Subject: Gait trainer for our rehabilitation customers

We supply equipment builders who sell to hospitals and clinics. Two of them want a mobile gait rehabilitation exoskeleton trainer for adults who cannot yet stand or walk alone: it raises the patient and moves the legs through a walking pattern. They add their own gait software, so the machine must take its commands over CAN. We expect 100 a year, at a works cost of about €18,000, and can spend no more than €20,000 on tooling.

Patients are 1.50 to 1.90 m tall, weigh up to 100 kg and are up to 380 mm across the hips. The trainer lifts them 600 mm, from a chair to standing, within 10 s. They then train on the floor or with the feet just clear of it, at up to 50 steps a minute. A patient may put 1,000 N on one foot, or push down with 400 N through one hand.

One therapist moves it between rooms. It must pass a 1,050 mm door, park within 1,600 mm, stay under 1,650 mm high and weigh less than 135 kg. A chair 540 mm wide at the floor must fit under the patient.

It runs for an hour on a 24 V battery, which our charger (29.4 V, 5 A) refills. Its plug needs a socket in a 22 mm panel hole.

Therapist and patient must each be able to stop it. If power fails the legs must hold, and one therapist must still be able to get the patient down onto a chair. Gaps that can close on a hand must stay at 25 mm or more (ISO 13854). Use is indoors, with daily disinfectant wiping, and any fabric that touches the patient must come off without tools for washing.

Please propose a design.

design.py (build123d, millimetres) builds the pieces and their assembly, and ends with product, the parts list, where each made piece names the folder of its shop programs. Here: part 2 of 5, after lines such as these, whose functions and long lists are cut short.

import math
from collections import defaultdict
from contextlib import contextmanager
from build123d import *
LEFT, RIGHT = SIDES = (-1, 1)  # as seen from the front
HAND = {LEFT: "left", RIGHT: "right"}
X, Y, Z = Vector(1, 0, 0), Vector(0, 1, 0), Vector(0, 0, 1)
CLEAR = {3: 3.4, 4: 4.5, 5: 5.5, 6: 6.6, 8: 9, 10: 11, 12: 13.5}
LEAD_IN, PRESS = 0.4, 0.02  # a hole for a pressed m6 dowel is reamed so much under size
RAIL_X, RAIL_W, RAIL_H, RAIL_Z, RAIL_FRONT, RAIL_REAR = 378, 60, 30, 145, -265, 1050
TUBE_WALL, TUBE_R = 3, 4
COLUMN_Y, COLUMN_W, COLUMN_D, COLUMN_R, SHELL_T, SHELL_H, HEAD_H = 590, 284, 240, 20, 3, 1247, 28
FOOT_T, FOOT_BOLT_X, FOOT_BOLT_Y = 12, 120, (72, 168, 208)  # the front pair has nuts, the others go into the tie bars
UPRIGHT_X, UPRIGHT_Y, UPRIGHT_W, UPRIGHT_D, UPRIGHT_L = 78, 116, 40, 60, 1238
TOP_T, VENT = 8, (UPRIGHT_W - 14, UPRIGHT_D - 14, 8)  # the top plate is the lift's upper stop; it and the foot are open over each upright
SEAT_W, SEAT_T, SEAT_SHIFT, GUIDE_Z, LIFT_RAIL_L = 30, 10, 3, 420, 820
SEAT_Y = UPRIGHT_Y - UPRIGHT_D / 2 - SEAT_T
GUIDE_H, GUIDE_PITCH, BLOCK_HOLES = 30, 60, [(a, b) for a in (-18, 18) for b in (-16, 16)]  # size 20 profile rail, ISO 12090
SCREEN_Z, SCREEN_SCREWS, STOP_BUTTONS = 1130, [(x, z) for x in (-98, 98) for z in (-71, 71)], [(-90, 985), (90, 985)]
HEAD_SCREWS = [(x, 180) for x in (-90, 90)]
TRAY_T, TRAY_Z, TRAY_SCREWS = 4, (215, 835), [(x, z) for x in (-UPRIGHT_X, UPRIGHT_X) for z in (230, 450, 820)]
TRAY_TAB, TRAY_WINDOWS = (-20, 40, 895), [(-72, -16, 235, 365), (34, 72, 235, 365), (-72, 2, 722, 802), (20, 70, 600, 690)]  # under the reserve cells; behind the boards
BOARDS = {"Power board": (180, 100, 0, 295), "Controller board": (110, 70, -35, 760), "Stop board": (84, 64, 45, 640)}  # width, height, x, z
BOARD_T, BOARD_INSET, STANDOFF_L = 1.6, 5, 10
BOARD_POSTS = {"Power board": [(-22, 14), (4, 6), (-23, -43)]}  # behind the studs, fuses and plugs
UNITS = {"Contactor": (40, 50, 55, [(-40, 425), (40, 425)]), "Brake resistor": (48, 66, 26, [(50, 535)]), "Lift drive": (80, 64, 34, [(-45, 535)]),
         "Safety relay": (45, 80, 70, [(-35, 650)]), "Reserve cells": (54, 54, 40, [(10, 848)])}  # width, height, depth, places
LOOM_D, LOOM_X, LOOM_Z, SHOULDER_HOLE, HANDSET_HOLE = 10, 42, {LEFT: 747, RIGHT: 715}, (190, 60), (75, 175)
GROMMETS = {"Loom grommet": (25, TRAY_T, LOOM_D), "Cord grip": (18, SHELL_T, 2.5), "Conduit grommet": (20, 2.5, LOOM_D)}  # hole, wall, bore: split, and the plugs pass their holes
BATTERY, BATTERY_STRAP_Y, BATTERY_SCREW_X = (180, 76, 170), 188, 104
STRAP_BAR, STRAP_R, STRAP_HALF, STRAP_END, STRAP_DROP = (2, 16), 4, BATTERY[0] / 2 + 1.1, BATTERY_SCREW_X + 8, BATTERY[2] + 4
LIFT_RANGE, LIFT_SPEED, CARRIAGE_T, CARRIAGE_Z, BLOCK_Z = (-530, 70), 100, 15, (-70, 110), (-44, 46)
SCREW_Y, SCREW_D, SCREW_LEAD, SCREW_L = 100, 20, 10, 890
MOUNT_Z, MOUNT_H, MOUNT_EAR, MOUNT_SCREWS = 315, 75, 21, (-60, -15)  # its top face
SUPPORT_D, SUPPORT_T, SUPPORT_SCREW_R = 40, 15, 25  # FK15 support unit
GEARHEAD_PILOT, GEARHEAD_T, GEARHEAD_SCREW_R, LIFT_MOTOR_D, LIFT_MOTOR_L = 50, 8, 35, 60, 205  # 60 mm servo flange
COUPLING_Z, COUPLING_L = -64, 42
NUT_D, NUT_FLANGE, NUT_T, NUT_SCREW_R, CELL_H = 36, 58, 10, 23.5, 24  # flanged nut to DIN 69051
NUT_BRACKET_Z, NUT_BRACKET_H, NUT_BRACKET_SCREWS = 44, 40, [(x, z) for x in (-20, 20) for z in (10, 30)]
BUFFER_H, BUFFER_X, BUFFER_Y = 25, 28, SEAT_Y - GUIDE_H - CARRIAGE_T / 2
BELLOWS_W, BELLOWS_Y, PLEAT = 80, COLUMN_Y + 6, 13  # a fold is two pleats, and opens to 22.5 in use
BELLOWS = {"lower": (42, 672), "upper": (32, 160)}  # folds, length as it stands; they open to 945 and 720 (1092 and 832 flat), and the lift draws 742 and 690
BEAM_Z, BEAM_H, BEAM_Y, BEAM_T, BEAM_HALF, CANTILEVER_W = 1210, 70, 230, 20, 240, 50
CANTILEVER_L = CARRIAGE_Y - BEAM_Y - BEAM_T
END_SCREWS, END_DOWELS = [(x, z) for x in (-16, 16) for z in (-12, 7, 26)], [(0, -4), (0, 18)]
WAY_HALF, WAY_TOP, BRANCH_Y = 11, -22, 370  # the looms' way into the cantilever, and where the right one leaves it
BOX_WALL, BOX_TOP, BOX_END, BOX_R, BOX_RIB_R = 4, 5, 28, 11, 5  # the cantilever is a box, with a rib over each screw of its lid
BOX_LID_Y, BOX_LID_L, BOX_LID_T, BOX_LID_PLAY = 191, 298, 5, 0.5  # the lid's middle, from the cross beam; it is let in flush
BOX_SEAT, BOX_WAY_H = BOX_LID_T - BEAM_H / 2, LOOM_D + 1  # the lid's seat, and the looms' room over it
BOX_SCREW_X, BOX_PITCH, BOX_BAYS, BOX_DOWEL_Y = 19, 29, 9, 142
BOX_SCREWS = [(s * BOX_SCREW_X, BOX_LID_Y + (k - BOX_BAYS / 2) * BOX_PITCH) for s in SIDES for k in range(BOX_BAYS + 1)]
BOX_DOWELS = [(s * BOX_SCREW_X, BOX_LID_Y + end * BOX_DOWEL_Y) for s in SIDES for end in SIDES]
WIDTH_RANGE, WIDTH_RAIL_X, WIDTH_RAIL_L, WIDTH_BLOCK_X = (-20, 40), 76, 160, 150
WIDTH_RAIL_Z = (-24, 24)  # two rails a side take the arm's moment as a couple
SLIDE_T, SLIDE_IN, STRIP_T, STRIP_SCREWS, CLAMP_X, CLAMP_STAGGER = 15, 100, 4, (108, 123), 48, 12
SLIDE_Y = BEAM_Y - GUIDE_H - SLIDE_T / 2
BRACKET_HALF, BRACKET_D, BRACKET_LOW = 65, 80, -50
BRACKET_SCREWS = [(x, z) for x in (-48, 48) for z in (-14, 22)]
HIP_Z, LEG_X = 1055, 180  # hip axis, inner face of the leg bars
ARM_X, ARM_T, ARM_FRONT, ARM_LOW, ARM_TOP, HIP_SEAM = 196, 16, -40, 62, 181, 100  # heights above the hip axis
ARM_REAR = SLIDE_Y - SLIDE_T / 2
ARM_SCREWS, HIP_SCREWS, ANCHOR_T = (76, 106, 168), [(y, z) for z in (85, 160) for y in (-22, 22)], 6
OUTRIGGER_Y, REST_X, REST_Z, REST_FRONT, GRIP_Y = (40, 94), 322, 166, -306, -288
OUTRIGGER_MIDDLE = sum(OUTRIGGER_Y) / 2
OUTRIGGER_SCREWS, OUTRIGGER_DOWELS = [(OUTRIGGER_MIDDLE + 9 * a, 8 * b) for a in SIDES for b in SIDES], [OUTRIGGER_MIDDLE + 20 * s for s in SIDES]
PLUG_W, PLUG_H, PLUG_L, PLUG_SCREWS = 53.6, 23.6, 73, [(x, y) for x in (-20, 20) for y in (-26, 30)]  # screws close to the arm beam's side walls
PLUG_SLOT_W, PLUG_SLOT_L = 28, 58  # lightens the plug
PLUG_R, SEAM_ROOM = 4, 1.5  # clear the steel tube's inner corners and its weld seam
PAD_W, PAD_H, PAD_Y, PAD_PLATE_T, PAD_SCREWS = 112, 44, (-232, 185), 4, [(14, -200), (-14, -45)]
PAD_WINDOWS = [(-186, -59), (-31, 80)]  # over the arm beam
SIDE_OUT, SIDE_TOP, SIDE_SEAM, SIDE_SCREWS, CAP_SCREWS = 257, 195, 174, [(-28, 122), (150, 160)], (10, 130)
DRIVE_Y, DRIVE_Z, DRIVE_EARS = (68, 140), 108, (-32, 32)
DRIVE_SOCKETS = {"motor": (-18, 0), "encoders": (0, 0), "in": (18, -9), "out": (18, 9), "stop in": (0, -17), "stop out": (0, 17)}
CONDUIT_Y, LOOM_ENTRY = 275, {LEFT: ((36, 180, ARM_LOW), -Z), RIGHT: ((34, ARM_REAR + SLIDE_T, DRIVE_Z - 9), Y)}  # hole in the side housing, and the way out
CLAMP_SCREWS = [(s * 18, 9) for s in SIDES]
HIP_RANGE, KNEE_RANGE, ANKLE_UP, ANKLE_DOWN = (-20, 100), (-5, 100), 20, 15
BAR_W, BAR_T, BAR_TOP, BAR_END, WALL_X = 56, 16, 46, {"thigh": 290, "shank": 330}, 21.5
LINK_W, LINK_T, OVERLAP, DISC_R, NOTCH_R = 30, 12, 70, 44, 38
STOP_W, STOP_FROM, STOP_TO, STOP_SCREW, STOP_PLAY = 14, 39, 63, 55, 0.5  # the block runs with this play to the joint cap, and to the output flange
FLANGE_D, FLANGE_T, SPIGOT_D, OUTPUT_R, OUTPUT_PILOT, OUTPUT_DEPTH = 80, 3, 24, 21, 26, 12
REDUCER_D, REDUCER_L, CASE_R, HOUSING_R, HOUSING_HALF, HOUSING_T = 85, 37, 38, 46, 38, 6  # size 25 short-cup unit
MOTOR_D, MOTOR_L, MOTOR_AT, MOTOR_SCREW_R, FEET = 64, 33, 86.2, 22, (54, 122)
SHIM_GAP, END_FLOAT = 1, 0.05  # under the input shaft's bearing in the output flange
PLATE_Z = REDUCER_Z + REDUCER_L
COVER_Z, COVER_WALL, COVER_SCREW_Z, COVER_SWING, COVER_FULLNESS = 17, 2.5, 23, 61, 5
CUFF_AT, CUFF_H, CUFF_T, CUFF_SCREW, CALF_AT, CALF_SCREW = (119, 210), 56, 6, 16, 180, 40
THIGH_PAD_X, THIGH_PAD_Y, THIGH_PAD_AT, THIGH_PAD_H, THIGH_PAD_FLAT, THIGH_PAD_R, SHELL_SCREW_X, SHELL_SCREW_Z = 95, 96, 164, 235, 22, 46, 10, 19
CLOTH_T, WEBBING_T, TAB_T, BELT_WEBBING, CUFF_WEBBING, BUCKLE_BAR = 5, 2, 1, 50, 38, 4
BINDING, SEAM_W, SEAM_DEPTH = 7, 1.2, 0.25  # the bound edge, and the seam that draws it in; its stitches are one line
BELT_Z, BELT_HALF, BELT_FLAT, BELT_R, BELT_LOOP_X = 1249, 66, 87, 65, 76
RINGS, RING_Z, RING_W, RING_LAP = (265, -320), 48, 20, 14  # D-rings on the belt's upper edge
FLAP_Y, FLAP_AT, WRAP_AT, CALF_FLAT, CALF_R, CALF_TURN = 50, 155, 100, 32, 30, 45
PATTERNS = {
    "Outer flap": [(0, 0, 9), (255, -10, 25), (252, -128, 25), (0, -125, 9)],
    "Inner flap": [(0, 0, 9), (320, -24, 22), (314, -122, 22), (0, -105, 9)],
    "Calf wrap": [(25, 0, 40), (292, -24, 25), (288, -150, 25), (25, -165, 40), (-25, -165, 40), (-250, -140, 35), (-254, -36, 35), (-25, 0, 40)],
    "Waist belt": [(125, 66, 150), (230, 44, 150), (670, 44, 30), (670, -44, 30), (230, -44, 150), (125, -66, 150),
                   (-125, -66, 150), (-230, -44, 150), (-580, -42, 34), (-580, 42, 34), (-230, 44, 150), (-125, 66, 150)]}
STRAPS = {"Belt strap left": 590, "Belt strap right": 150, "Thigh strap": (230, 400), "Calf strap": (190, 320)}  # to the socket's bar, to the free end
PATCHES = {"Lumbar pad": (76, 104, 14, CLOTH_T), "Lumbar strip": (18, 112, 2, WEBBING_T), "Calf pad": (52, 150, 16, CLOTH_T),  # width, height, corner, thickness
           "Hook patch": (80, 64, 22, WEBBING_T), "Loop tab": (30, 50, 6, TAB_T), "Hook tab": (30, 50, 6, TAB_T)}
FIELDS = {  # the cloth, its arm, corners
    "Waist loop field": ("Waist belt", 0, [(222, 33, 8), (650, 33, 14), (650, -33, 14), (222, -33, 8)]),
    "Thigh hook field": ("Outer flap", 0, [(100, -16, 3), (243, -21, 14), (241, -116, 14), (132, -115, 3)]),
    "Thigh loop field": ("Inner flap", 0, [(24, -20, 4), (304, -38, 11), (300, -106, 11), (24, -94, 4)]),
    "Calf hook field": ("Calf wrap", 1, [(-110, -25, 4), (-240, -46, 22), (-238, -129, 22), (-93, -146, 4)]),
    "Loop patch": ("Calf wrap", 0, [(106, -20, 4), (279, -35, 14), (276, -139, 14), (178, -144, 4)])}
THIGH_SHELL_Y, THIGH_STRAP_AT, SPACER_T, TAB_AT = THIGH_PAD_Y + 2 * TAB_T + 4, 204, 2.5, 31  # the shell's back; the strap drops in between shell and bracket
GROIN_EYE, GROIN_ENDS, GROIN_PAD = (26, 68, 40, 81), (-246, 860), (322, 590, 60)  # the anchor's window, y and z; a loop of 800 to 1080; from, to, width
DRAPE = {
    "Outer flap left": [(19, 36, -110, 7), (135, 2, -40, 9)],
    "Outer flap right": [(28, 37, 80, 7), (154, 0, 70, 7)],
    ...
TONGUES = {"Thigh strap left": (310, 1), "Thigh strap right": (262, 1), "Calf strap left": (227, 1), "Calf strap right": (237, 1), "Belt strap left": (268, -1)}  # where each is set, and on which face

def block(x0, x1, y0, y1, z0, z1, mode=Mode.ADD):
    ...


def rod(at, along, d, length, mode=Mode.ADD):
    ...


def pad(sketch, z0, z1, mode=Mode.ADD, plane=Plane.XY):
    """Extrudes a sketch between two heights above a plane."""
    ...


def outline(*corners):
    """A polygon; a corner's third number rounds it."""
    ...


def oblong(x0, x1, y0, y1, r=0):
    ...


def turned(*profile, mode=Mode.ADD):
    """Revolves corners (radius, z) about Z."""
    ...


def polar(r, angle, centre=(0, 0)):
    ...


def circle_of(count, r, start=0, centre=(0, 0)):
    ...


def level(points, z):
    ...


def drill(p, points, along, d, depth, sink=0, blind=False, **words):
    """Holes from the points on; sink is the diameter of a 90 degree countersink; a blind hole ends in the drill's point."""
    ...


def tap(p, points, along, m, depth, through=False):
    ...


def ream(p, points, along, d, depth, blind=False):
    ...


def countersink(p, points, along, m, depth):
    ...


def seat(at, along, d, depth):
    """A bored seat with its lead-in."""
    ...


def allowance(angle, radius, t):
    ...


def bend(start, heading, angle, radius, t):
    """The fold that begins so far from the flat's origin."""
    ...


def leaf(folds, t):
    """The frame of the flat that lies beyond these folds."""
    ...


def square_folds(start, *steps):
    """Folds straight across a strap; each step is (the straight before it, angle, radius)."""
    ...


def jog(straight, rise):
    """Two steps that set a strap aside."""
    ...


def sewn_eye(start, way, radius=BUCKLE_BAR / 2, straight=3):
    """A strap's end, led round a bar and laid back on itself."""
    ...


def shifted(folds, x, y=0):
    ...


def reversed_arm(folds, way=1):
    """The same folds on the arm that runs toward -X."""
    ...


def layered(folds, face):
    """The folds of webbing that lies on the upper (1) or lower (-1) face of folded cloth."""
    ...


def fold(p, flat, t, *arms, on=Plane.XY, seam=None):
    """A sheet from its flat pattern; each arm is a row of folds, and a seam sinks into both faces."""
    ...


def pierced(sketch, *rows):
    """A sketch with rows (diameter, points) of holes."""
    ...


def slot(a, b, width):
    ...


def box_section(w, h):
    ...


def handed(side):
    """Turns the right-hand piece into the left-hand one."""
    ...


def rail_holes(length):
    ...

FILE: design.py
def make_head_cover():
    half, floor = COLUMN_W / 2, FOOT_T + UPRIGHT_L + TOP_T - SHELL_H
    with BuildPart() as p:
        pad(outline((-half, 0, COLUMN_R), (half, 0, COLUMN_R), (half, COLUMN_D, 5), (-half, COLUMN_D, 5)), 0, HEAD_H)
        fillet(p.edges().group_by(Axis.Z)[-1], 2)
        pad(outline((3 - half, 3, COLUMN_R - 3), (half - 3, 3, COLUMN_R - 3), (half - 3, COLUMN_D - 3, 2), (3 - half, COLUMN_D - 3, 2)), 0, HEAD_H - 3, Mode.SUBTRACT)
        block(1 - half, half - 1, 119, 121, HEAD_H - 14, HEAD_H - 2)
        block(-1, 1, 1, COLUMN_D - 1, HEAD_H - 14, HEAD_H - 2)
        for at in level(HEAD_SCREWS, floor):
            rod(at, Z, 14, HEAD_H - floor - 1)
        drill(p, level(HEAD_SCREWS, HEAD_H), -Z, 9, HEAD_H - floor - 4)
        drill(p, level(HEAD_SCREWS, floor), Z, CLEAR[4], 4)
    return p.part


def board_holes(name):
    w, h = BOARDS[name][:2]
    return [(a * (w / 2 - BOARD_INSET), b * (h / 2 - BOARD_INSET)) for a in SIDES for b in SIDES] + BOARD_POSTS.get(name, [])


def unit_ears(name):
    return [(0, s * (UNITS[name][1] / 2 + 7)) for s in SIDES]


def make_tray():
    standoffs = [(BOARDS[n][2] - a, BOARDS[n][3] + b) for n in BOARDS for a, b in board_holes(n)]
    ears = [(x + a, z + b) for n in UNITS for x, z in UNITS[n][3] for a, b in unit_ears(n)]
    (low, high), (left, right, top), half = TRAY_Z, TRAY_TAB, UPRIGHT_X + UPRIGHT_W / 2
    shape = outline((-half, low, 6), (half, low, 6), (half, high, 6), (right, high, 6), (right, top, 6), (left, top, 6), (left, high, 6), (-half, high, 6))
    with BuildPart() as p:
        with BuildSketch(mode=Mode.PRIVATE) as flat:
            add(pierced(shape, (4, TRAY_SCREWS), (GROMMETS["Loom grommet"][0], [(LOOM_X, z) for z in LOOM_Z.values()])))
            for window in TRAY_WINDOWS:
                add(oblong(*window, 8), mode=Mode.SUBTRACT)
        fold(p, flat.sketch, TRAY_T)
        drill(p, level(standoffs, 0), Z, 4.2, TRAY_T)
        tap(p, level(ears, 0), Z, 4, TRAY_T, through=True)
    return p.part


def make_battery_stop():
    with BuildPart() as p:
        block(-40, 40, 0, 8, 0, 10)
    return p.part


def make_battery_strap():
    (t, w), low = STRAP_BAR, -STRAP_DROP
    with BuildPart() as p:  # flat bar, drawn on its middle line
        with BuildLine(Plane.XZ):
            FilletPolyline((-STRAP_END, low), (-STRAP_HALF, low), (-STRAP_HALF, 0), (STRAP_HALF, 0), (STRAP_HALF, low), (STRAP_END, low), radius=STRAP_R)
        with BuildSketch(Plane((-STRAP_END, 0, low), x_dir=Z, z_dir=X)):
            Rectangle(t, w)
        sweep()
        drill(p, [(s * BATTERY_SCREW_X, 0, low + t / 2) for s in SIDES], -Z, 6, t)
    return p.part


def make_battery_pad():
    with BuildPart() as p:  # squeezed by a third under the strap
        fold(p, oblong(-12, 12, -8, 8, 2), 6)
    return p.part


def make_board(name):
    w, h = BOARDS[name][:2]
    with BuildPart() as p:
        pad(pierced(oblong(-w / 2, w / 2, -h / 2, h / 2), (3.2, board_holes(name))), 0, BOARD_T)
    return p.part


def make_tray_unit(name):
    w, h, d = UNITS[name][:3]
    with BuildPart() as p:
        pad(pierced(oblong(-w / 2, w / 2, -h / 2 - 13, h / 2 + 13, 3), (CLEAR[4], unit_ears(name))), 0, 3)
        pad(oblong(-w / 2, w / 2, -h / 2, h / 2, 2), 3, d)
    return p.part


def make_battery():
    w, d, h = BATTERY
    with BuildPart() as p:
        pad(oblong(-w / 2, w / 2, -d / 2, d / 2, 5), 0, h)
        for s in SIDES:
            rod((s * 70, 24, h), Z, 14, 6)
    return p.part


def make_screen():
    with BuildPart() as p:
        pad(oblong(-105, 105, -78, 78, 8), 0, 10)
        pad(oblong(-90, 90, -63, 63, 2), -30, 0)
        block(-80, 80, -52, 52, 9, 10, Mode.SUBTRACT)
        drill(p, level(SCREEN_SCREWS, 0), Z, 4, 8)
    return p.part


def make_panel_device(kind):
    head = {"stop": [(15, 0), (15, 10), (9, 10), (9, 18), (20, 18), (20, 28, 6), (0, 28)], "key": [(14, 0), (14, 4), (11, 8), (0, 8)], "selector": [(14, 0), (14, 8), (12, 10), (0, 10)],
            "socket": [(14, 0), (14, 3), (10, 3), (10, 9), (8, 9), (8, -6), (0, -6)], "pull": [(14, 0), (14, 4), (4, 6), (4, 22), (16, 26), (16, 34, 4), (0, 34)]}[kind]
    with BuildPart() as p:
        turned((0, -34), (9, -34), (9, -22), (11, -22), (11, 0), *head)
        block(-1.5, 1.5, 10, 12.7, -1.8, 0)  # keeps it from turning
        if kind == "key":
            pad(oblong(-10, 10, 7, 28, 5), -1, 1, plane=Plane.XZ)
        if kind == "selector":
            pad(oblong(-3, 3, -11, 11, 2), 10, 24)
    return p.part


def make_panel_nut():
    with BuildPart() as p:
        with BuildSketch():
            RegularPolygon(13.5, 6, major_radius=False)
            Circle(11, mode=Mode.SUBTRACT)
        extrude(amount=-4)
    return p.part


def make_handset():
    with BuildPart() as p:
        pad(oblong(-52, 52, -28, 28, 6), 0, 18)
        fillet(p.edges().group_by(Axis.Z)[-1], 2)
        rod((-52, 0, 8), -X, 8, 28)
        for x in (-28, 0, 28):
            rod((x, 0, 18), Z, 18, 1)
    return p.part


# ---------------------------------------------------------------- lift

def rail_section(play=0.0):
    right = [(10 + play, -play), (10 + play, 7), (8 + play, 9), (8 + play, 11), (10 + play, 13), (10 + play, 17.5 + play)]
    return outline(*right, *[(-a, b) for a, b in right[::-1]])


def make_guide_rail(length):
    with BuildPart() as p:
        pad(rail_section(), 0, length, plane=Plane.YZ)
        for d, depth in ((9.5, 8.5), (6, 17.5)):
            drill(p, [(x, 0, 17.5) for x in rail_holes(length)], -Z, d, depth)
    return p.part


def make_guide_block():
    with BuildPart() as p:
        block(-25, 25, -22, 22, 4.6, GUIDE_H)
        block(-38.5, 38.5, -21, 21, 4.6, GUIDE_H - 1)
        pad(rail_section(0.04), -40, 40, Mode.SUBTRACT, Plane.YZ)
        drill(p, level(BLOCK_HOLES, GUIDE_H), -Z, 5, 6)
    return p.part


def make_carriage():
    low, high = CARRIAGE_Z
    right = [(WAY_HALF, WAY_TOP, 6), (WAY_HALF, low, 3), (102, low, 6), (102, 74, 6), (52, 74, 8), (40, high, 4)]  # the looms are laid into the slot from below
    with BuildPart() as p:
        pad(outline(*right, *[(-x, z, r) for x, z, r in right[::-1]]), 0, CARRIAGE_T)
        drill(p, level(END_SCREWS + [(x, NUT_BRACKET_Z + z) for x, z in NUT_BRACKET_SCREWS], CARRIAGE_T), -Z, CLEAR[8], CARRIAGE_T)
        drill(p, [(s * UPRIGHT_X + b, z + a, CARRIAGE_T) for s in SIDES for z in BLOCK_Z for a, b in BLOCK_HOLES], -Z, CLEAR[5], CARRIAGE_T)
        ream(p, level(END_DOWELS, CARRIAGE_T), -Z, 8 - PRESS, CARRIAGE_T)
    return p.part


SUPPORT_SCREWS, GEARHEAD_SCREWS, NUT_SCREWS = (circle_of(4, r, 45) for r in (SUPPORT_SCREW_R, GEARHEAD_SCREW_R, NUT_SCREW_R))


def make_lift_mount():
    back = SEAT_Y - SCREW_Y
    right = [(UPRIGHT_X + SEAT_W / 2, back - MOUNT_EAR, 3), (UPRIGHT_X + SEAT_W / 2, back, 1), (35, back, 11), (35, 35, 5)]
    with BuildPart() as p:  # centres the screw's bearing and the gearhead on each other
        pad(outline(*right, *[(-x, y, r) for x, y, r in right[::-1]]), -MOUNT_H, 0)
        seat((0, 0, 0), -Z, SUPPORT_D, MOUNT_H)
        seat((0, 0, -MOUNT_H), Z, GEARHEAD_PILOT, 4)
        tap(p, level(SUPPORT_SCREWS, 0), -Z, 5, 12)
        tap(p, level(GEARHEAD_SCREWS, -MOUNT_H), Z, 5, 14)
        drill(p, [(s * UPRIGHT_X, back - MOUNT_EAR, z) for s in SIDES for z in MOUNT_SCREWS], Y, CLEAR[8], MOUNT_EAR)
        drill(p, [(0, back - MOUNT_EAR, COUPLING_Z + z) for _, _, z in COUPLING_SCREWS], Y, 12, MOUNT_EAR - back - 16)  # lets the key reach the coupling
    return p.part


def make_nut_bracket():
    front = SEAT_Y - GUIDE_H - SCREW_Y
    with BuildPart() as p:
        pad(outline((-32, front, 1), (32, front, 1), (32, 31, 12), (-32, 31, 12)), 0, NUT_BRACKET_H)
        seat((0, 0, 0), Z, NUT_D + 2, NUT_BRACKET_H)
        drill(p, level(NUT_SCREWS, 0), Z, CLEAR[6], NUT_BRACKET_H)
        tap(p, [(x, front, z) for x, z in NUT_BRACKET_SCREWS], Y, 8, 22)
    return p.part


def make_ball_screw():
    r, end = SCREW_D / 2, COUPLING_Z + COUPLING_L / 2 + 1
    with BuildPart() as p:  # its end is machined for the support unit; the ball track is left off
        turned((0, end), (5.5, end), (6, end + 0.5), (6, -21), (7.5, -21), (7.5, SUPPORT_T + 4), (r, SUPPORT_T + 4), (r, SCREW_L - 1), (r - 1, SCREW_L), (0, SCREW_L))
        block(0, 7.5, -2, 2, end + 2, end + 16)  # key
    return p.part


def make_ball_nut():
    bore, r = SCREW_D / 2 + 0.04, NUT_D / 2
    with BuildPart() as p:  # the safety nut follows under the flange
        turned((bore, -35), (r - 1, -35), (r - 1, -NUT_T), (NUT_FLANGE / 2, -NUT_T), (NUT_FLANGE / 2, 0), (r, 0), (r, 44), (bore, 44))
        drill(p, level(NUT_SCREWS, 0), -Z, CLEAR[6], NUT_T)
    return p.part


def make_load_cell():
    with BuildPart() as p:
        turned((NUT_D / 2 + 0.03, 0), (NUT_FLANGE / 2 + 1, 0), (NUT_FLANGE / 2 + 1, CELL_H), (NUT_D / 2 + 1, CELL_H), (NUT_D / 2 + 1, 4), (NUT_D / 2 + 0.03, 4))
        for z, way in ((0, Z), (CELL_H, -Z)):
            drill(p, level(NUT_SCREWS, z), way, 6, 11)
    return p.part


def make_screw_support():
    with BuildPart() as p:
        pad(oblong(-26, 26, -26, 26, 8), 0, SUPPORT_T)
        rod((0, 0, 0), -Z, SUPPORT_D - 0.04, 12)
        turned((0, -12), (11, -12), (11, -8), (13, -8), (13, 10), (11, 10), (11, SUPPORT_T), (0, SUPPORT_T), mode=Mode.SUBTRACT)
        drill(p, level(SUPPORT_SCREWS, SUPPORT_T), -Z, CLEAR[5], SUPPORT_T)
    return p.part


def make_support_rings():
    with BuildPart() as p:  # inner rings of the paired bearings, with their collars
        turned((7.5, -13), (10.95, -13), (10.95, -7.97), (12.96, -7.97), (12.96, 9.97), (10.95, 9.97), (10.95, SUPPORT_T + 4), (7.5, SUPPORT_T + 4))
    return p.part


COUPLING_SCREWS = [(0, -7, 6), (0, -6, COUPLING_L - 6)]  # their tips, on the two shafts


def make_coupling():
    half = COUPLING_L / 2
    with BuildPart() as p:  # its two hubs and spider are drawn as one
        turned((7.01, 0), (16, 0), (16, COUPLING_L), (6.01, COUPLING_L), (6.01, half), (7.01, half))
        block(0, 9.3, -2.5, 2.5, 0, half, Mode.SUBTRACT)  # DIN 6885 keyways
        block(0, 7.8, -2, 2, half, COUPLING_L, Mode.SUBTRACT)
        for _, _, z in COUPLING_SCREWS:
            rod((0, 0, z), -Y, 4, 16, Mode.SUBTRACT)
    return p.part


def make_lift_motor():
    r = LIFT_MOTOR_D / 2
    with BuildPart() as p:
        pad(pierced(oblong(-r - 1, r + 1, -r - 1, r + 1, 4), (CLEAR[5], GEARHEAD_SCREWS)), -GEARHEAD_T, 0)
        turned((0, -LIFT_MOTOR_L), (r, -LIFT_MOTOR_L, 3), (r, 0), (GEARHEAD_PILOT / 2 - 0.02, 0), (GEARHEAD_PILOT / 2 - 0.02, 3), (0, 3))
        turned((0, -30), (15, -30), (15, -6), (7.04, -6), (7.04, 3), (0, 3), mode=Mode.SUBTRACT)
        block(-r - 16, 2 - r, -16, 16, -150, -125)  # keyed sockets: motor with brake, encoder
        block(r - 2, r + 18, -5, 5, -170, -164)  # the brake's release lever, drawn at rest
    return p.part


def make_lift_shaft():
    end = MOUNT_H + COUPLING_Z + COUPLING_L / 2 - 1
    with BuildPart() as p:
        turned((0, -29.96), (14.96, -29.96), (14.96, -6.04), (7, -6.04), (7, end - 0.5), (6.5, end), (0, end))
        block(0, 9, -2.5, 2.5, end - 18, end - 2)  # key
    return p.part


def make_buffer():
    with BuildPart() as p:
        turned((0, -10), (3, -10), (3, 0), (10, 0), (10, BUFFER_H, 2), (0, BUFFER_H))
    return p.part


def make_bellows(which):
    folds, length = BELLOWS[which]
    rise = length / folds / 2
    front = [(1 + math.sqrt(PLEAT ** 2 - rise ** 2) * (k % 2 == 0), k * rise) for k in range(2 * folds + 1)]
    with BuildPart() as p:
        pad(outline(*front, *[(y + 1.5, z) for y, z in front[::-1]]), -BELLOWS_W / 2, BELLOWS_W / 2, plane=Plane.YZ)
        for z in (0, length - 1.5):
            block(-BELLOWS_W / 2, BELLOWS_W / 2, 3, 18, z, z + 1.5)
    return p.part


# ---------------------------------------------------------------- pelvis

def make_cantilever():
    half, lane, rebate = CANTILEVER_W / 2, BOX_SCREW_X - BOX_RIB_R, BOX_LID_L / 2 + BOX_LID_PLAY
    with BuildPart() as p:
        block(-half, half, 0, CANTILEVER_L, -BEAM_H / 2, BEAM_H / 2)
        block(-WAY_HALF, WAY_HALF, 0, CANTILEVER_L, -BEAM_H / 2, BOX_SEAT + BOX_WAY_H, Mode.SUBTRACT)  # cable way
        block(-half, half, BOX_LID_Y - rebate, BOX_LID_Y + rebate, -BEAM_H / 2, BOX_SEAT, Mode.SUBTRACT)  # the lid's seat
        with BuildSketch(mode=Mode.PRIVATE) as pocket:
            with Locations((0, BOX_LID_Y)):
                Rectangle(CANTILEVER_W - 2 * BOX_WALL, BOX_BAYS * BOX_PITCH)
            with Locations(*BOX_SCREWS):
                Circle(BOX_RIB_R, mode=Mode.SUBTRACT)
            fillet(pocket.vertices().group_by(lambda v: abs(v.X))[-1], BOX_R)
            add(oblong(-lane, lane, BOX_END, CANTILEVER_L - BOX_END, BOX_R))
        pad(pocket.sketch, -BEAM_H / 2, BEAM_H / 2 - BOX_TOP, Mode.SUBTRACT)
        for y, way in ((0, Y), (CANTILEVER_L, -Y)):
            tap(p, [(x, y, z) for x, z in END_SCREWS], way, 8, 23)
            ream(p, [(x, y, z) for x, z in END_DOWELS], way, 8 - PRESS * (y == 0), 12, blind=True)
        tap(p, [(x, CONDUIT_Y - BEAM_Y - BEAM_T + y, -BEAM_H / 2) for x, y in CLAMP_SCREWS], Z, 4, 10)
        tap(p, level(BOX_SCREWS, BOX_SEAT), Z, 5, 13)
        ream(p, level(BOX_DOWELS, BOX_SEAT), Z, 5 - PRESS, 17, blind=True)
        drill(p, [(half, BRANCH_Y - BEAM_Y - BEAM_T, 0)], -X, 20, half - lane, sink=22)
    return p.part


def make_cantilever_lid():
    half = CANTILEVER_W / 2
    with BuildPart() as p:  # shuts the cantilever's section against the stance leg's twist
        block(-half, half, BOX_LID_Y - BOX_LID_L / 2, BOX_LID_Y + BOX_LID_L / 2, -BOX_LID_T, 0)
        drill(p, level(BOX_SCREWS, 0), -Z, CLEAR[5], BOX_LID_T)
        ream(p, level(BOX_DOWELS, 0), -Z, 5, BOX_LID_T)  # reamed through both pieces, then opened to H7; they stay a pair
    return p.part


def make_conduit_clamp():
    with BuildPart() as p:
        pad(oblong(-24, 24, -14, 16, 3), -8, 0)
        pad(oblong(-11, 11, -14, 12, 3), -34, -8)
        pad(oblong(-24, 24, -14, 3, 3), -44, -34)
        rod((0, 0, -46), Z, 18, 12)
        pad(slot((0, 0), (0, 20), LOOM_D + 2), -34, 0, Mode.SUBTRACT)
        rod((0, 0, -46), Z, LOOM_D, 12, Mode.SUBTRACT)
        block(0.5 - LOOM_D / 2, LOOM_D / 2 - 0.5, 0, 20, -46, -34, Mode.SUBTRACT)  # the conduit snaps in from behind
        drill(p, level(CLAMP_SCREWS, 0), -Z, CLEAR[4], 8)
    return p.part


def make_cross_beam():
    with BuildPart() as p:
        pad(oblong(-BEAM_HALF, BEAM_HALF, -BEAM_H / 2, BEAM_H / 2, 6), -BEAM_T, 0)
        for at in level(END_SCREWS, 0):
            rod(at, -Z, 14, 9, Mode.SUBTRACT)
        drill(p, level(END_SCREWS + BRACKET_SCREWS, 0), -Z, CLEAR[8], BEAM_T)
        ream(p, level(END_DOWELS, 0), -Z, 8, BEAM_T)
        tap(p, [(s * (WIDTH_RAIL_X + x), z, 0) for s in SIDES for z in WIDTH_RAIL_Z for x in rail_holes(WIDTH_RAIL_L)], -Z, 5, 13)
    return p.part


def make_pelvis_bracket():
    with BuildPart() as p:
        pad(oblong(-BRACKET_HALF, BRACKET_HALF, -BRACKET_D, 0, 5), BRACKET_LOW, BEAM_H / 2)
        pad(oblong(-36, 36, 8 - BRACKET_D, -8, 11), BRACKET_LOW, BEAM_H / 2, Mode.SUBTRACT)
        tap(p, [(x, 0, z) for x, z in BRACKET_SCREWS], -Y, 8, 17)
        tap(p, [(x, -BRACKET_D, BELT_Z + z - BEAM_Z) for x, z in BACK_SCREWS + APRON_SCREWS], Y, 5, 14)
        tap(p, [(s * CLAMP_X, SLIDE_Y - s * CLAMP_STAGGER - BEAM_Y, BRACKET_LOW) for s in SIDES], Z, 8, 18)
    return p.part


def make_width_slide():
    top, low, out = HIP_Z + ARM_TOP - BEAM_Z, HIP_Z + ARM_LOW - BEAM_Z, ARM_X + ARM_T - WIDTH_BLOCK_X
    inner, half, crown = SLIDE_IN - WIDTH_BLOCK_X, SLIDE_T / 2, WIDTH_RAIL_Z[1] + 23
    with BuildPart() as p:
        pad(outline((inner, crown, 5), (inner, BRACKET_LOW, 5), (18, BRACKET_LOW, 36), (38, low, 3), (out, low), (out, top), (26, top, 6), (26, crown, 5)), -half, half)
        drill(p, [(a, z + b, half) for z in WIDTH_RAIL_Z for a, b in BLOCK_HOLES], -Z, CLEAR[5], SLIDE_T)
        drill(p, [(out - ARM_T / 2, HIP_Z + z - BEAM_Z, half) for z in ARM_SCREWS], -Z, CLEAR[8], SLIDE_T)
        tap(p, [(x - WIDTH_BLOCK_X, BRACKET_LOW, 0) for x in STRIP_SCREWS], Y, 5, 12)
    return p.part


def make_width_strip():
    lane, end = -CLAMP_STAGGER, STRIP_SCREWS[1] + 9
    with BuildPart() as p:
        with BuildSketch(mode=Mode.PRIVATE) as flat:
            add(pierced(outline((-6, lane - 11, 4), (84, lane - 11, 8), (98, -9, 8), (end, -9, 3), (end, 9, 3), (88, 9, 8), (78, lane + 11, 8), (-6, lane + 11, 4)), (CLEAR[5], [(x, 0) for x in STRIP_SCREWS])))
            add(slot((CLAMP_X - WIDTH_RANGE[1] + 0.25, lane), (CLAMP_X - WIDTH_RANGE[0] - 0.25, lane), 8.5), mode=Mode.SUBTRACT)
        fold(p, flat.sketch, STRIP_T)
    return p.part


def make_clamp_lever():
    with BuildPart() as p:
        turned((0, -18), (4, -18), (4, 0), (7, 0), (7, 8), (8.5, 9), (8.5, 24), (5, 28), (0, 28))
        pad(outline((4, 13), (42, 34, 2), (40, 40, 2), (4, 25)), -4, 4, plane=Plane.XZ)
    return p.part

def make_pelvis_arm():
    with BuildPart() as p:
        pad(oblong(ARM_FRONT, ARM_REAR, ARM_LOW, ARM_TOP, 2), 0, ARM_T)
        pad(oblong(36, 152, 86, 130, 11), 0, ARM_T, Mode.SUBTRACT)  # the drives' backs shed their heat here
        tap(p, level(HIP_SCREWS, ARM_T), -Z, 8, ARM_T, through=True)
        tap(p, level(SIDE_SCREWS + [(y, DRIVE_Z + z) for y in DRIVE_Y for z in DRIVE_EARS], ARM_T), -Z, 4, ARM_T, through=True)
        drill(p, [(y, REST_Z + z, ARM_T) for y, z in OUTRIGGER_SCREWS], -Z, CLEAR[6], ARM_T)
        ream(p, [(y, REST_Z, ARM_T) for y in OUTRIGGER_DOWELS], -Z, 6, ARM_T)
        tap(p, [(ARM_REAR, z, ARM_T / 2) for z in ARM_SCREWS], -X, 8, 23)
        tap(p, [(y, ARM_TOP, ARM_T / 2) for y in CAP_SCREWS], -Y, 4, 9)
        drill(p, [(ARM_FRONT, z, ARM_T / 2) for z in (110, 173)], X, 2.5, 4, blind=True)
    return p.part


def joint_disc(low, high):
    """The disc that a drive's output is bolted to; the stop block runs in its notch from low to high, counted rearward from straight down."""
    with BuildSketch() as notch:
        edges = [[(Rot(Z=angle) * Pos(way * STOP_W / 2, -r)).position for r in (20, 90)] for angle, way in ((low, -1), (high, 1))]
        Polygon((0, 0), *edges[0], polar(120, (low + high) / 2 - 90), *edges[1][::-1], align=None)
        Circle(NOTCH_R, mode=Mode.SUBTRACT)
    with BuildSketch() as s:
        Circle(DISC_R)
        add(notch.sketch, mode=Mode.SUBTRACT)
        with Locations(*[(Rot(Z=angle) * Pos(way * (STOP_W / 2 - 2.2), 1 - NOTCH_R)).position for angle, way in ((low, -1), (high, 1))]):
            Circle(2.5, mode=Mode.SUBTRACT)  # corner reliefs
    return s.sketch


OUTPUT_SCREWS, OUTPUT_DOWEL = circle_of(6, OUTPUT_R), (0, OUTPUT_R)


def disc_holes(p, t):
    seat((0, 0, t), -Z, SPIGOT_D, t)
    drill(p, level(OUTPUT_SCREWS, t), -Z, CLEAR[5], t)
    ream(p, [(*OUTPUT_DOWEL, t)], -Z, 5, t)


def make_hip_plate():
    with BuildPart() as p:
        with BuildSketch() as s:
            add(joint_disc(-HIP_RANGE[1], -HIP_RANGE[0]))
            add(outline((-22, 24), (DISC_R, 0), (DISC_R, ARM_TOP, 3), (ARM_FRONT, ARM_TOP, 3), (ARM_FRONT, 66, 15), (-22, 50, 8)))
            fillet([v for v in s.vertices() if abs(v.X + 22) < 0.01 and abs(math.hypot(v.X, v.Y) - DISC_R) < 0.01], 6)
            with Locations((ARM_FRONT - 1, HIP_SEAM)):
                Circle(2.5, mode=Mode.SUBTRACT)
        extrude(amount=LINK_T)
        disc_holes(p, LINK_T)
        drill(p, level(HIP_SCREWS, LINK_T), -Z, CLEAR[8], LINK_T)
    return p.part


def make_strap_anchor():
    rear, low = GROIN_EYE[1] + 9, GROIN_EYE[2] - 15
    with BuildPart() as p:
        with BuildSketch(mode=Mode.PRIVATE) as flat:
            add(pierced(outline((-36, -14, 6), (36, -14, 10), (rear, low, 16), (rear, 88, 8), (-22, 88, 12), (-22, 24, 8), (-36, 10, 10)), (CLEAR[8], [(y, 0) for y, _ in HIP_SCREWS[2:]])))
            add(slot((10, 26), (10, 78), 6), mode=Mode.SUBTRACT)  # for 50 mm webbing
            add(oblong(10, 13.5, 75, 90), mode=Mode.SUBTRACT)  # lets the strap's sewn eye out; under tension the lip in front holds it
            add(oblong(*GROIN_EYE, 1.5), mode=Mode.SUBTRACT)  # the groin strap hangs the patient on its lower edge
        fold(p, flat.sketch, ANCHOR_T)
    return p.part


def side_plan(inner, wall=0.0):
    return outline((inner, ARM_FRONT - 5 + wall), (SIDE_OUT - ARM_X - wall, ARM_FRONT - 5 + wall, 14 - wall), (SIDE_OUT - ARM_X - wall, ARM_REAR + SLIDE_T - wall, 14 - wall), (inner, ARM_REAR + SLIDE_T - wall))


def make_side_housing(side):
    out = SIDE_OUT - ARM_X
    with BuildPart() as room:
        pad(side_plan(0, 2.5), ARM_LOW + 2.5, SIDE_SEAM + 1)
        fillet([e for e in room.edges().group_by(Axis.Z)[0] if e.center().X > 1], 3.5)
    with BuildPart() as p:
        pad(side_plan(ARM_T), ARM_LOW, SIDE_SEAM)
        fillet([e for e in p.edges().group_by(Axis.Z)[0] if e.center().X > ARM_T + 1], 6)
        add(room.part, mode=Mode.SUBTRACT)
        for y, z in SIDE_SCREWS:
            rod((ARM_T, y, z), X, 13, out - ARM_T - 1)
        block(0, out, OUTRIGGER_Y[0] - 0.5, OUTRIGGER_Y[1] + 0.5, REST_Z - RAIL_H / 2 - 0.5, SIDE_SEAM, Mode.SUBTRACT)
        drill(p, [(out, y, z) for y, z in SIDE_SCREWS], -X, 9, out - ARM_T - 4)
        drill(p, [(ARM_T, y, z) for y, z in SIDE_SCREWS], X, CLEAR[4], 4)
        drill(p, [(34, 22, ARM_LOW)], Z, 22, 3)  # leg cables
        drill(p, [LOOM_ENTRY[side][0]], -LOOM_ENTRY[side][1], GROMMETS["Conduit grommet"][0], 3)
        handed(side)
    return p.part


def make_side_cap(side):
    with BuildPart() as p:
        pad(side_plan(0), ARM_TOP, SIDE_TOP)
        fillet(p.edges().group_by(Axis.Z)[-1], 4)
        pad(side_plan(ARM_T + 0.5), SIDE_SEAM + 0.5, ARM_TOP)
        pad(side_plan(ARM_T, 2.5), SIDE_SEAM, SIDE_TOP - 3, Mode.SUBTRACT)
        block(ARM_T, 70, OUTRIGGER_Y[0] - 0.5, OUTRIGGER_Y[1] + 0.5, SIDE_SEAM, ARM_TOP + 0.5, Mode.SUBTRACT)
        drill(p, [(ARM_T / 2, y, SIDE_TOP) for y in CAP_SCREWS], -Z, 8.5, SIDE_TOP - ARM_TOP - 5)
        drill(p, [(ARM_T / 2, y, ARM_TOP) for y in CAP_SCREWS], Z, CLEAR[4], 5)
        handed(side)
    return p.part


def make_servo_drive():
    with BuildPart() as p:
        pad(pierced(oblong(-28, 28, -38, 38, 3), (CLEAR[4], [(0, z) for z in DRIVE_EARS])), 0, 4)
        block(-28, 28, -26, 26, 4, 20)
        for x, y in DRIVE_SOCKETS.values():  # keyed, for angled plugs; supply, bus and stop lines loop through
            block(x - 7, x + 7, y - 6, y + 6, 20, 24)
    return p.part


def make_outrigger():
    root, (front, rear), middle = ARM_X + ARM_T - REST_X, OUTRIGGER_Y, OUTRIGGER_MIDDLE
    floor = front - PLUG_L + PLUG_SLOT_L
    with BuildPart() as p:
        pad(outline((root, -RAIL_H / 2), (RAIL_W / 2, -RAIL_H / 2, TUBE_R), (RAIL_W / 2, RAIL_H / 2, TUBE_R), (root, RAIL_H / 2)), -rear, -front, plane=Plane.XZ)
        pad(oblong(-PLUG_W / 2, PLUG_W / 2, -PLUG_H / 2, PLUG_H / 2, PLUG_R), -front, PLUG_L - front, plane=Plane.XZ)
        for s in SIDES:  # the left one is turned over
            block(-PLUG_SLOT_W / 2, PLUG_SLOT_W / 2, floor - 1, front, s * (PLUG_H / 2 - SEAM_ROOM), s * PLUG_H / 2, Mode.SUBTRACT)
        block(-PLUG_SLOT_W / 2, PLUG_SLOT_W / 2, front - PLUG_L, floor, -PLUG_H / 2, PLUG_H / 2, Mode.SUBTRACT)
        tap(p, level(PLUG_SCREWS, PLUG_H / 2), -Z, 6, PLUG_H, through=True)
        tap(p, [(root, y, z) for y, z in OUTRIGGER_SCREWS], X, 6, 16)
        ream(p, [(root, y, 0) for y in OUTRIGGER_DOWELS], X, 6 - PRESS, 12, blind=True)
        drill(p, [(x, middle, RAIL_H / 2) for x in (0, root + 27)], -Z, 14, RAIL_H)  # cable way of the thumb control
        drill(p, [(0, floor, 0)], Y, 10, middle - floor)
        drill(p, [(root, middle, 0)], X, 9, -root)
    return p.part


def make_arm_beam():
    with BuildPart() as p:  # its weld seam lies in the lower side
        pad(box_section(RAIL_W, RAIL_H), -OUTRIGGER_Y[0], -REST_FRONT, plane=Plane.XZ)
        drill(p, level(PLUG_SCREWS, -RAIL_H / 2), Z, CLEAR[6], TUBE_WALL)
        drill(p, level(PAD_SCREWS, RAIL_H / 2), -Z, CLEAR[5], TUBE_WALL)
        drill(p, level(PAD_SCREWS, -RAIL_H / 2), Z, 11, TUBE_WALL)  # lets screw and key in
        drill(p, [(0, GRIP_Y, RAIL_H / 2)], -Z, 12.5, TUBE_WALL)
    return p.part


def make_grip_block():
    front = REST_FRONT - GRIP_Y
    with BuildPart() as p:
        pad(oblong(-RAIL_W / 2, RAIL_W / 2, -RAIL_H / 2, RAIL_H / 2, 2), -front, 6 - front, plane=Plane.XZ)
        pad(oblong(-PLUG_W / 2, PLUG_W / 2, 12 - PLUG_H, 12, PLUG_R), -14, -front, plane=Plane.XZ)
        block(-PLUG_SLOT_W / 2, PLUG_SLOT_W / 2, front, 14, 12 - PLUG_H, SEAM_ROOM - 12, Mode.SUBTRACT)
        tap(p, [(0, 0, 12)], -Z, 12, 24 - SEAM_ROOM, through=True)
        drill(p, [(0, 14, -6)], -Y, 7, 14)
    return p.part


GRIP_SLEEVE, GRIP_TOP, GRIP_SCREW = (17, 86), 134, (0, -14, 6.5)


def make_grip_post():
    low, high = GRIP_SLEEVE
    with BuildPart() as p:
        turned((2.5, -15), (5, -15), (6, -14), (6, -3), (4.7, -3), (4.7, 0), (20, 0), (20, 3), (18, 5), (15.5, 6), (15.5, low), (11, low), (11, high),
               (4.7, high), (4.7, high + 3), (6, high + 3), (6, high + 14), (5, high + 15), (2.5, high + 15))
    return p.part


def make_grip_sleeve():
    with BuildPart() as p:
        turned((11, GRIP_SLEEVE[0]), (14.5, GRIP_SLEEVE[0]), (14.5, GRIP_SLEEVE[1]), (11, GRIP_SLEEVE[1]))
    return p.part


def make_grip_head():
    h = GRIP_TOP - GRIP_SLEEVE[1]
    with BuildPart() as p:
        rod((0, 0, 0), Z, 32, h)
        fillet(p.edges().sort_by(Axis.Z)[-1], 9)
        turned((14, 4), (17, 4), (17, 9), (14, 9), mode=Mode.SUBTRACT)
        tap(p, [(0, 0, 0)], Z, 12, 18)
        drill(p, [(0, 0, 0)], Z, 10.3, h)
        tap(p, [GRIP_SCREW], Y, 3, 8.5, through=True)
    return p.part


def make_thumb_control():
    with BuildPart() as p:
        turned((0, -20), (5.12, -20), (5.12, 0), (6.5, 0), (6.5, 1), (3.5, 1), (3.5, 4), (8.5, 4), (8.5, 6), (4, 8), (0, 8))
    return p.part


def pad_plan(inset=0.0):
    return oblong(inset - PAD_W / 2, PAD_W / 2 - inset, PAD_Y[0] + inset, PAD_Y[1] - inset, 24 - inset)


def make_pad_plate():
    with BuildPart() as p:
        with BuildSketch(mode=Mode.PRIVATE) as flat:
            add(pad_plan(3))
            for front, rear in PAD_WINDOWS:
                add(oblong(-22, 22, front, rear, 10), mode=Mode.SUBTRACT)
        fold(p, flat.sketch, PAD_PLATE_T)
        tap(p, level(PAD_SCREWS, 0), Z, 5, PAD_PLATE_T, through=True)
    return p.part


def pad_reliefs():
    return [Solid.make_cone(5, 4, 4, Plane(at)) for at in level(PAD_SCREWS, 0)]


def pad_body():
    with BuildPart() as p:
        loft([pad_plan().face(), Pos(Z=PAD_H) * pad_plan(1.5).face()], ruled=True)
        fillet(p.edges().group_by(Axis.Z)[-1], 14)
        loft([pad_plan(-0.8).face(), Pos(Z=PAD_H - 15) * pad_plan(0.2).face()], ruled=True)
        for corner in pad_plan(0.2).edges().filter_by(GeomType.CIRCLE):
            add(Solid.make_cone(2.6, 1.6, PAD_H - 16, Plane(corner @ 0.5)))
    return p.part


def make_arm_pad():
    with BuildPart() as p:
        add(pad_body())
        add(pad_reliefs(), mode=Mode.SUBTRACT)
    return p.part


BACK_SCREWS = [(x, BEAM_Z + z + 6 - BELT_Z) for x, z in BRACKET_SCREWS]
APRON_SCREWS = [(s * 57, -72) for s in SIDES]


def make_back_plate():
    r = BELT_R + CLOTH_T + WEBBING_T
    edge = BELT_FLAT + allowance(25, r, 4) + 12
    right = [(BRACKET_HALF, -80, 5), (BRACKET_HALF, -BELT_HALF + 1, 2), (edge, -BELT_HALF + 1, 20), (edge, BELT_HALF - 1, 20)]
    with BuildPart() as p:
        fold(p, outline(*right, *[(-x, z, r) for x, z, r in right[::-1]]), 4, *[[bend(BELT_FLAT, h, 25, r, 4)] for h in (0, 180)])
        countersink(p, level(BACK_SCREWS + APRON_SCREWS, 4), -Z, 5, 4)
    return p.part


def cloth_arms(pattern, side=None):
    """The folds of a sewn piece's arms."""
    if pattern == "Waist belt":
        back = [bend(BELT_FLAT, 0, 89, BELT_R, CLOTH_T)]
        return [back + DRAPE["Waist belt right"], reversed_arm(back + DRAPE["Waist belt left"])]
    front = DRAPE[f"{pattern} {HAND[side]}"]
    if pattern == "Calf wrap":
        return [front, reversed_arm([bend(CALF_FLAT, 0, CALF_TURN * side, CALF_R, CLOTH_T), *DRAPE[f"Calf wing {HAND[side]}"]])]
    return [front]


def make_sewn(pattern, side=None):
    flat = outline(*PATTERNS[pattern])
    with BuildPart() as p:
        with BuildSketch(mode=Mode.PRIVATE) as seam:
            offset(flat, -BINDING, mode=Mode.ADD)
            offset(flat, -BINDING - SEAM_W, mode=Mode.SUBTRACT)
        fold(p, flat, CLOTH_T, *cloth_arms(pattern, side), seam=seam.sketch)
    return p.part


def field_folds(name, side):
    """The face of its cloth that a field is sewn to, the folds before it, and its own."""
    pattern, arm, corners = FIELDS[name]
    folds, face = cloth_arms(pattern, side)[arm], side if name == "Loop patch" else -side

    def beyond(distance, heading, *_):
        return [Vector(x, y).dot(Vector(*polar(1, heading))) > distance for x, y, _ in corners]

    before = [line for line in folds if all(beyond(*line))]
    return face, before, [line for line in layered(folds[len(before):], face) if any(beyond(*line))]


def make_field(name, side=RIGHT):
    with BuildPart() as p:
        fold(p, outline(*FIELDS[name][2]), WEBBING_T, *filter(None, field_folds(name, side)[2:]))
    return p.part


EYE_L, ANCHOR_EYE_L, ANCHOR_EYE_R = 42, 80, ANCHOR_T / 2 + 0.3


def belt_strap(side):
    """Its ends in the flat, and its arms: the one with the buckle, and the eye through the anchor."""
    name = f"Belt strap {HAND[side]}"
    if side == LEFT:  # on through the tongue into the tail that tightens it
        at, way = TONGUES[name]
        end = square_folds(at, (0, 180 * way, BUCKLE_BAR / 2)) + DRAPE["Belt tail"]
    else:
        end = sewn_eye(STRAPS[name], 1)
    return (-ANCHOR_EYE_L, STRAPS[name] + EYE_L * (side == RIGHT)), [DRAPE[name] + end, reversed_arm(sewn_eye(0, -side, ANCHOR_EYE_R, 30))]


def through_tongue(name):
    """A strap's free arm: it hangs, goes out round the tongue's bar, and hangs on."""
    at, way = TONGUES[name]
    return DRAPE[name] + square_folds(at, (0, 90 * way, 2), (11, -180 * way, BUCKLE_BAR / 2), (11, 90 * way, 2))


def thigh_strap(side):
    """One length of webbing round the shell's back: the arm with the socket, on the inner flap, and the one with the tongue."""
    r, (socket, free) = THIGH_PAD_R + CLOTH_T, STRAPS["Thigh strap"]
    corner, root = [bend(THIGH_PAD_FLAT, 0, 90, r, WEBBING_T)], THIGH_PAD_FLAT + allowance(90, r, WEBBING_T) + THIGH_SHELL_Y - r - FLAP_Y
    inner = shifted(layered(DRAPE[f"Inner flap {HAND[side]}"], side), root, THIGH_STRAP_AT - FLAP_AT) + sewn_eye(root + socket, side)
    outer, ends = shifted(through_tongue(f"Thigh strap {HAND[side]}"), root), (-side * (root + socket + EYE_L), side * (root + free))
    return sorted(ends), [corner + arm if s == RIGHT else reversed_arm(corner) + reversed_arm(arm, -1) for arm, s in ((inner, -side), (outer, side))]


def calf_strap(side):
    """One length of webbing behind the shell: the arm with the socket, on the front wing, and the one with the tongue."""
    (socket, free), down = STRAPS["Calf strap"], square_folds(BAR_W / 2, *jog(1, (4 + 2 * TAB_T) * side))
    lost = -leaf(down, WEBBING_T).position.X
    front = down + shifted(layered(DRAPE[f"Calf wrap {HAND[side]}"], -side), lost, CALF_AT - WRAP_AT) + sewn_eye(socket, -side)
    rear = [bend(CALF_FLAT, 0, CALF_TURN * side, CALF_R + CLOTH_T + 4, WEBBING_T), *through_tongue(f"Calf strap {HAND[side]}")]
    return (-free, socket + EYE_L), [front, reversed_arm(rear)]


def groin_strap():
    """A loop through the anchor's window and round the top of the thigh. It is stowed behind the back plate: the padded arm with the tongue, and the one with the socket."""
    padded = square_folds(0, (147, 90, 10), (139, -180, 3), (130, 180, 2 * CLOTH_T), (126, -180, 6), (115, 180, BUCKLE_BAR / 2))
    return [padded, reversed_arm(square_folds(0, (0, 180, ANCHOR_EYE_R), (80, -90, 10)) + sewn_eye(-GROIN_ENDS[0] - EYE_L, 1))]


def make_groin_pad():
    (start, end, width), (distance, _, angle, radius) = GROIN_PAD, groin_strap()[0][2]
    with BuildPart() as p:
        fold(p, oblong(start, end, -width / 2, width / 2, 25), CLOTH_T, [bend(distance - allowance(angle, radius, WEBBING_T) / 2, 0, angle, radius - CLOTH_T, CLOTH_T)])
    return p.part


def make_strap(width, ends, arms):
    with BuildPart() as p:
        fold(p, oblong(*ends, -width / 2, width / 2), WEBBING_T, *arms)
    return p.part


def make_belt_loop():
    """Back-to-back hook and loop tape, sewn across the belt's back; its ends go round the back plate and close behind it on a lap of 90."""
    upper, lower = (square_folds(BELT_HALF, (0, -180, (4 + under) / 2)) for under in (0, WEBBING_T))
    return make_strap(20, (-190, 186), [upper, reversed_arm(lower)])


def make_ring_tab():
    """It lies on both faces of the belt's edge, round the ring's bar."""
    over = square_folds(0, (0, 180, CLOTH_T / 2))
    return make_strap(RING_W - 2, (-RING_LAP, 2 * over[0][0] + RING_LAP), [over])


def make_belt_ring():
    half = RING_W / 2
    with BuildPart() as p:
        pad(outline((-2.5, -half - 3.5, 2), (18, -half - 3.5, 12), (18, half + 3.5, 12), (-2.5, half + 3.5, 2)), -1.8, 1.8)
        pad(outline((-5, -half), (14.5, -half, 8.5), (14.5, half, 8.5), (-5, half)), -2, 2, Mode.SUBTRACT)
        rod((0, -half - 1, 0), Y, CLOTH_T - 0.1, RING_W + 2)
    return p.part


def make_patch(name):
    w, h, r, t = PATCHES[name]
    with BuildPart() as p:
        fold(p, oblong(-w / 2, w / 2, -h / 2, h / 2, r), t)
    return p.part


def make_buckle(width, kind):
    """One half of a side-release buckle; the strap goes round the bar at the origin."""
    half = width / 2 + 4
    with BuildPart() as p:
        pad(oblong(-10 if kind == "tongue" else -4, 11, -half, half, 3), -3, 7)
        block(-10, 7, 3.5 - half, half - 3.5, -3, 7, Mode.SUBTRACT)
        rod((0, 1 - half, 0), Y, BUCKLE_BAR, 2 * half - 2)
        if kind == "tongue":
            block(-9, -5, 3 - half, half - 3, 4, 7)  # nips the strap's free end, which sets the length
            block(11, 39, -2.5, 2.5, -0.5, 4.5)
            for s in SIDES:
                pad(outline((11, s * (half - 9)), (45, s * (half - 9), 2), (33, s * (half - 1), 1), (31, s * (half - 5)), (11, s * (half - 5))), -0.5, 4.5)
        else:
            pad(oblong(8, 46, -half, half, 4), -3.5, 7.5)
            block(11, 46, 2 - half, half - 2, -1, 5, Mode.SUBTRACT)
            for s in SIDES:
                rod((20, s * (half + 3), -3.5), Z, 15, 11, Mode.SUBTRACT)
    return p.part


# ---------------------------------------------------------------- joint drive, the same at hips and knees but for the belt stage

CASE_SCREWS, MOTOR_SCREWS = circle_of(6, CASE_R), circle_of(4, MOTOR_SCREW_R, 45)
FOOT_SCREWS, GUARD_SCREWS = [(s * WALL_X, -y) for s in SIDES for y in FEET], [(s * 24, -46) for s in SIDES]
PULLEY_W, TAKE_UP = 11, 1  # the motor slides so far either way to tension the belt
BEARING_SEAT, FLOATING_SEAT = 18.99, 19.01  # N7 and H7 for the 6800 bearings
GUARD_R, GUARD_H, GUARD_WALL = 20, 15, 2


def motor_slot(at, width):
    return slot(*[(at[0], at[1] - MOTOR_AT + s * TAKE_UP) for s in SIDES], width)


def make_joint_housing():
    top, end = PLATE_Z + HOUSING_T, FEET[1] + 9
    with BuildPart() as p:
        with BuildSketch() as plan:
            Circle(HOUSING_R)
            add(oblong(-HOUSING_HALF, HOUSING_HALF, -end, 0, 14))
            fillet([v for v in plan.vertices() if abs(abs(v.X) - HOUSING_HALF) < 0.01 and -40 < v.Y < -15], 15)
        pad(plan.sketch, BAR_T, top)
        block(-50, 50, -BAR_TOP, 50, BAR_T, PLATE_Z - 5, Mode.SUBTRACT)
        block(-16, 16, -end, 0, BAR_T, PLATE_Z - 5, Mode.SUBTRACT)  # cable way
        seat((0, 0, PLATE_Z - 5), Z, REDUCER_D, 5)  # H7 pilot of the reducer
        pad(motor_slot((0, 0), MOTOR_D + 1), BAR_T, PLATE_Z, Mode.SUBTRACT)
        pad(motor_slot((0, 0), 22.1), PLATE_Z, top, Mode.SUBTRACT)
        seat((0, 0, PLATE_Z), Z, BEARING_SEAT, 5)
        rod((0, 0, PLATE_Z), Z, 16.5, HOUSING_T, Mode.SUBTRACT)
        tap(p, level(FOOT_SCREWS, BAR_T), Z, 5, 11)
        countersink(p, level(CASE_SCREWS, top), -Z, 4, HOUSING_T)
        for at in MOTOR_SCREWS:
            pad(motor_slot(at, CLEAR[4]), PLATE_Z, top, Mode.SUBTRACT)
        tap(p, level(GUARD_SCREWS, top), -Z, 3, 7)
        for s in SIDES:
            tap(p, [(s * HOUSING_HALF, -FEET[0], COVER_SCREW_Z)], X * -s, 3, 8)
    return p.part


def make_belt_guard():
    x, y = GUARD_SCREWS[1]
    with BuildPart() as p:
        pad(slot((0, 0), (0, -MOTOR_AT), 2 * GUARD_R), 0, GUARD_H)
        fillet(p.edges().group_by(Axis.Z)[-1], 2 * GUARD_WALL)
        pad(pierced(slot((-x, y), (x, y), 9), (CLEAR[3], GUARD_SCREWS)), 0, GUARD_WALL)
        pad(slot((0, 0), (0, -MOTOR_AT), 2 * (GUARD_R - GUARD_WALL)), 0, GUARD_H - GUARD_WALL, Mode.SUBTRACT)
        fillet(p.edges(Select.LAST).group_by(Axis.Z)[-1], GUARD_WALL)
        for at in MOTOR_SCREWS:
            pad(motor_slot(at, 8.6), 0, 2.8, Mode.SUBTRACT)
    return p.part


def make_output_flange():
    a, b, c = SPIGOT_D / 2 - 0.02, OUTPUT_PILOT / 2 - 0.02, LEAD_IN
    top, r = FLANGE_T + 2, FLOATING_SEAT / 2
    floor = top - 5 - SHIM_GAP  # it takes the wave generator's inward thrust, through shims
    with BuildPart() as p:
        turned((7, -4), (a - c, -4), (a, c - 4), (a, 0), (FLANGE_D / 2 - c, 0), (FLANGE_D / 2, c), (FLANGE_D / 2, FLANGE_T - c), (FLANGE_D / 2 - c, FLANGE_T),
               (b, FLANGE_T), (b, top - c), (b - c, top), (r + c, top), (r, top - c), (r, floor), (7, floor))
        drill(p, level(OUTPUT_SCREWS, 0), Z, CLEAR[5], FLANGE_T)
        ream(p, [(*OUTPUT_DOWEL, 0)], Z, 5 - PRESS, FLANGE_T)
    return p.part
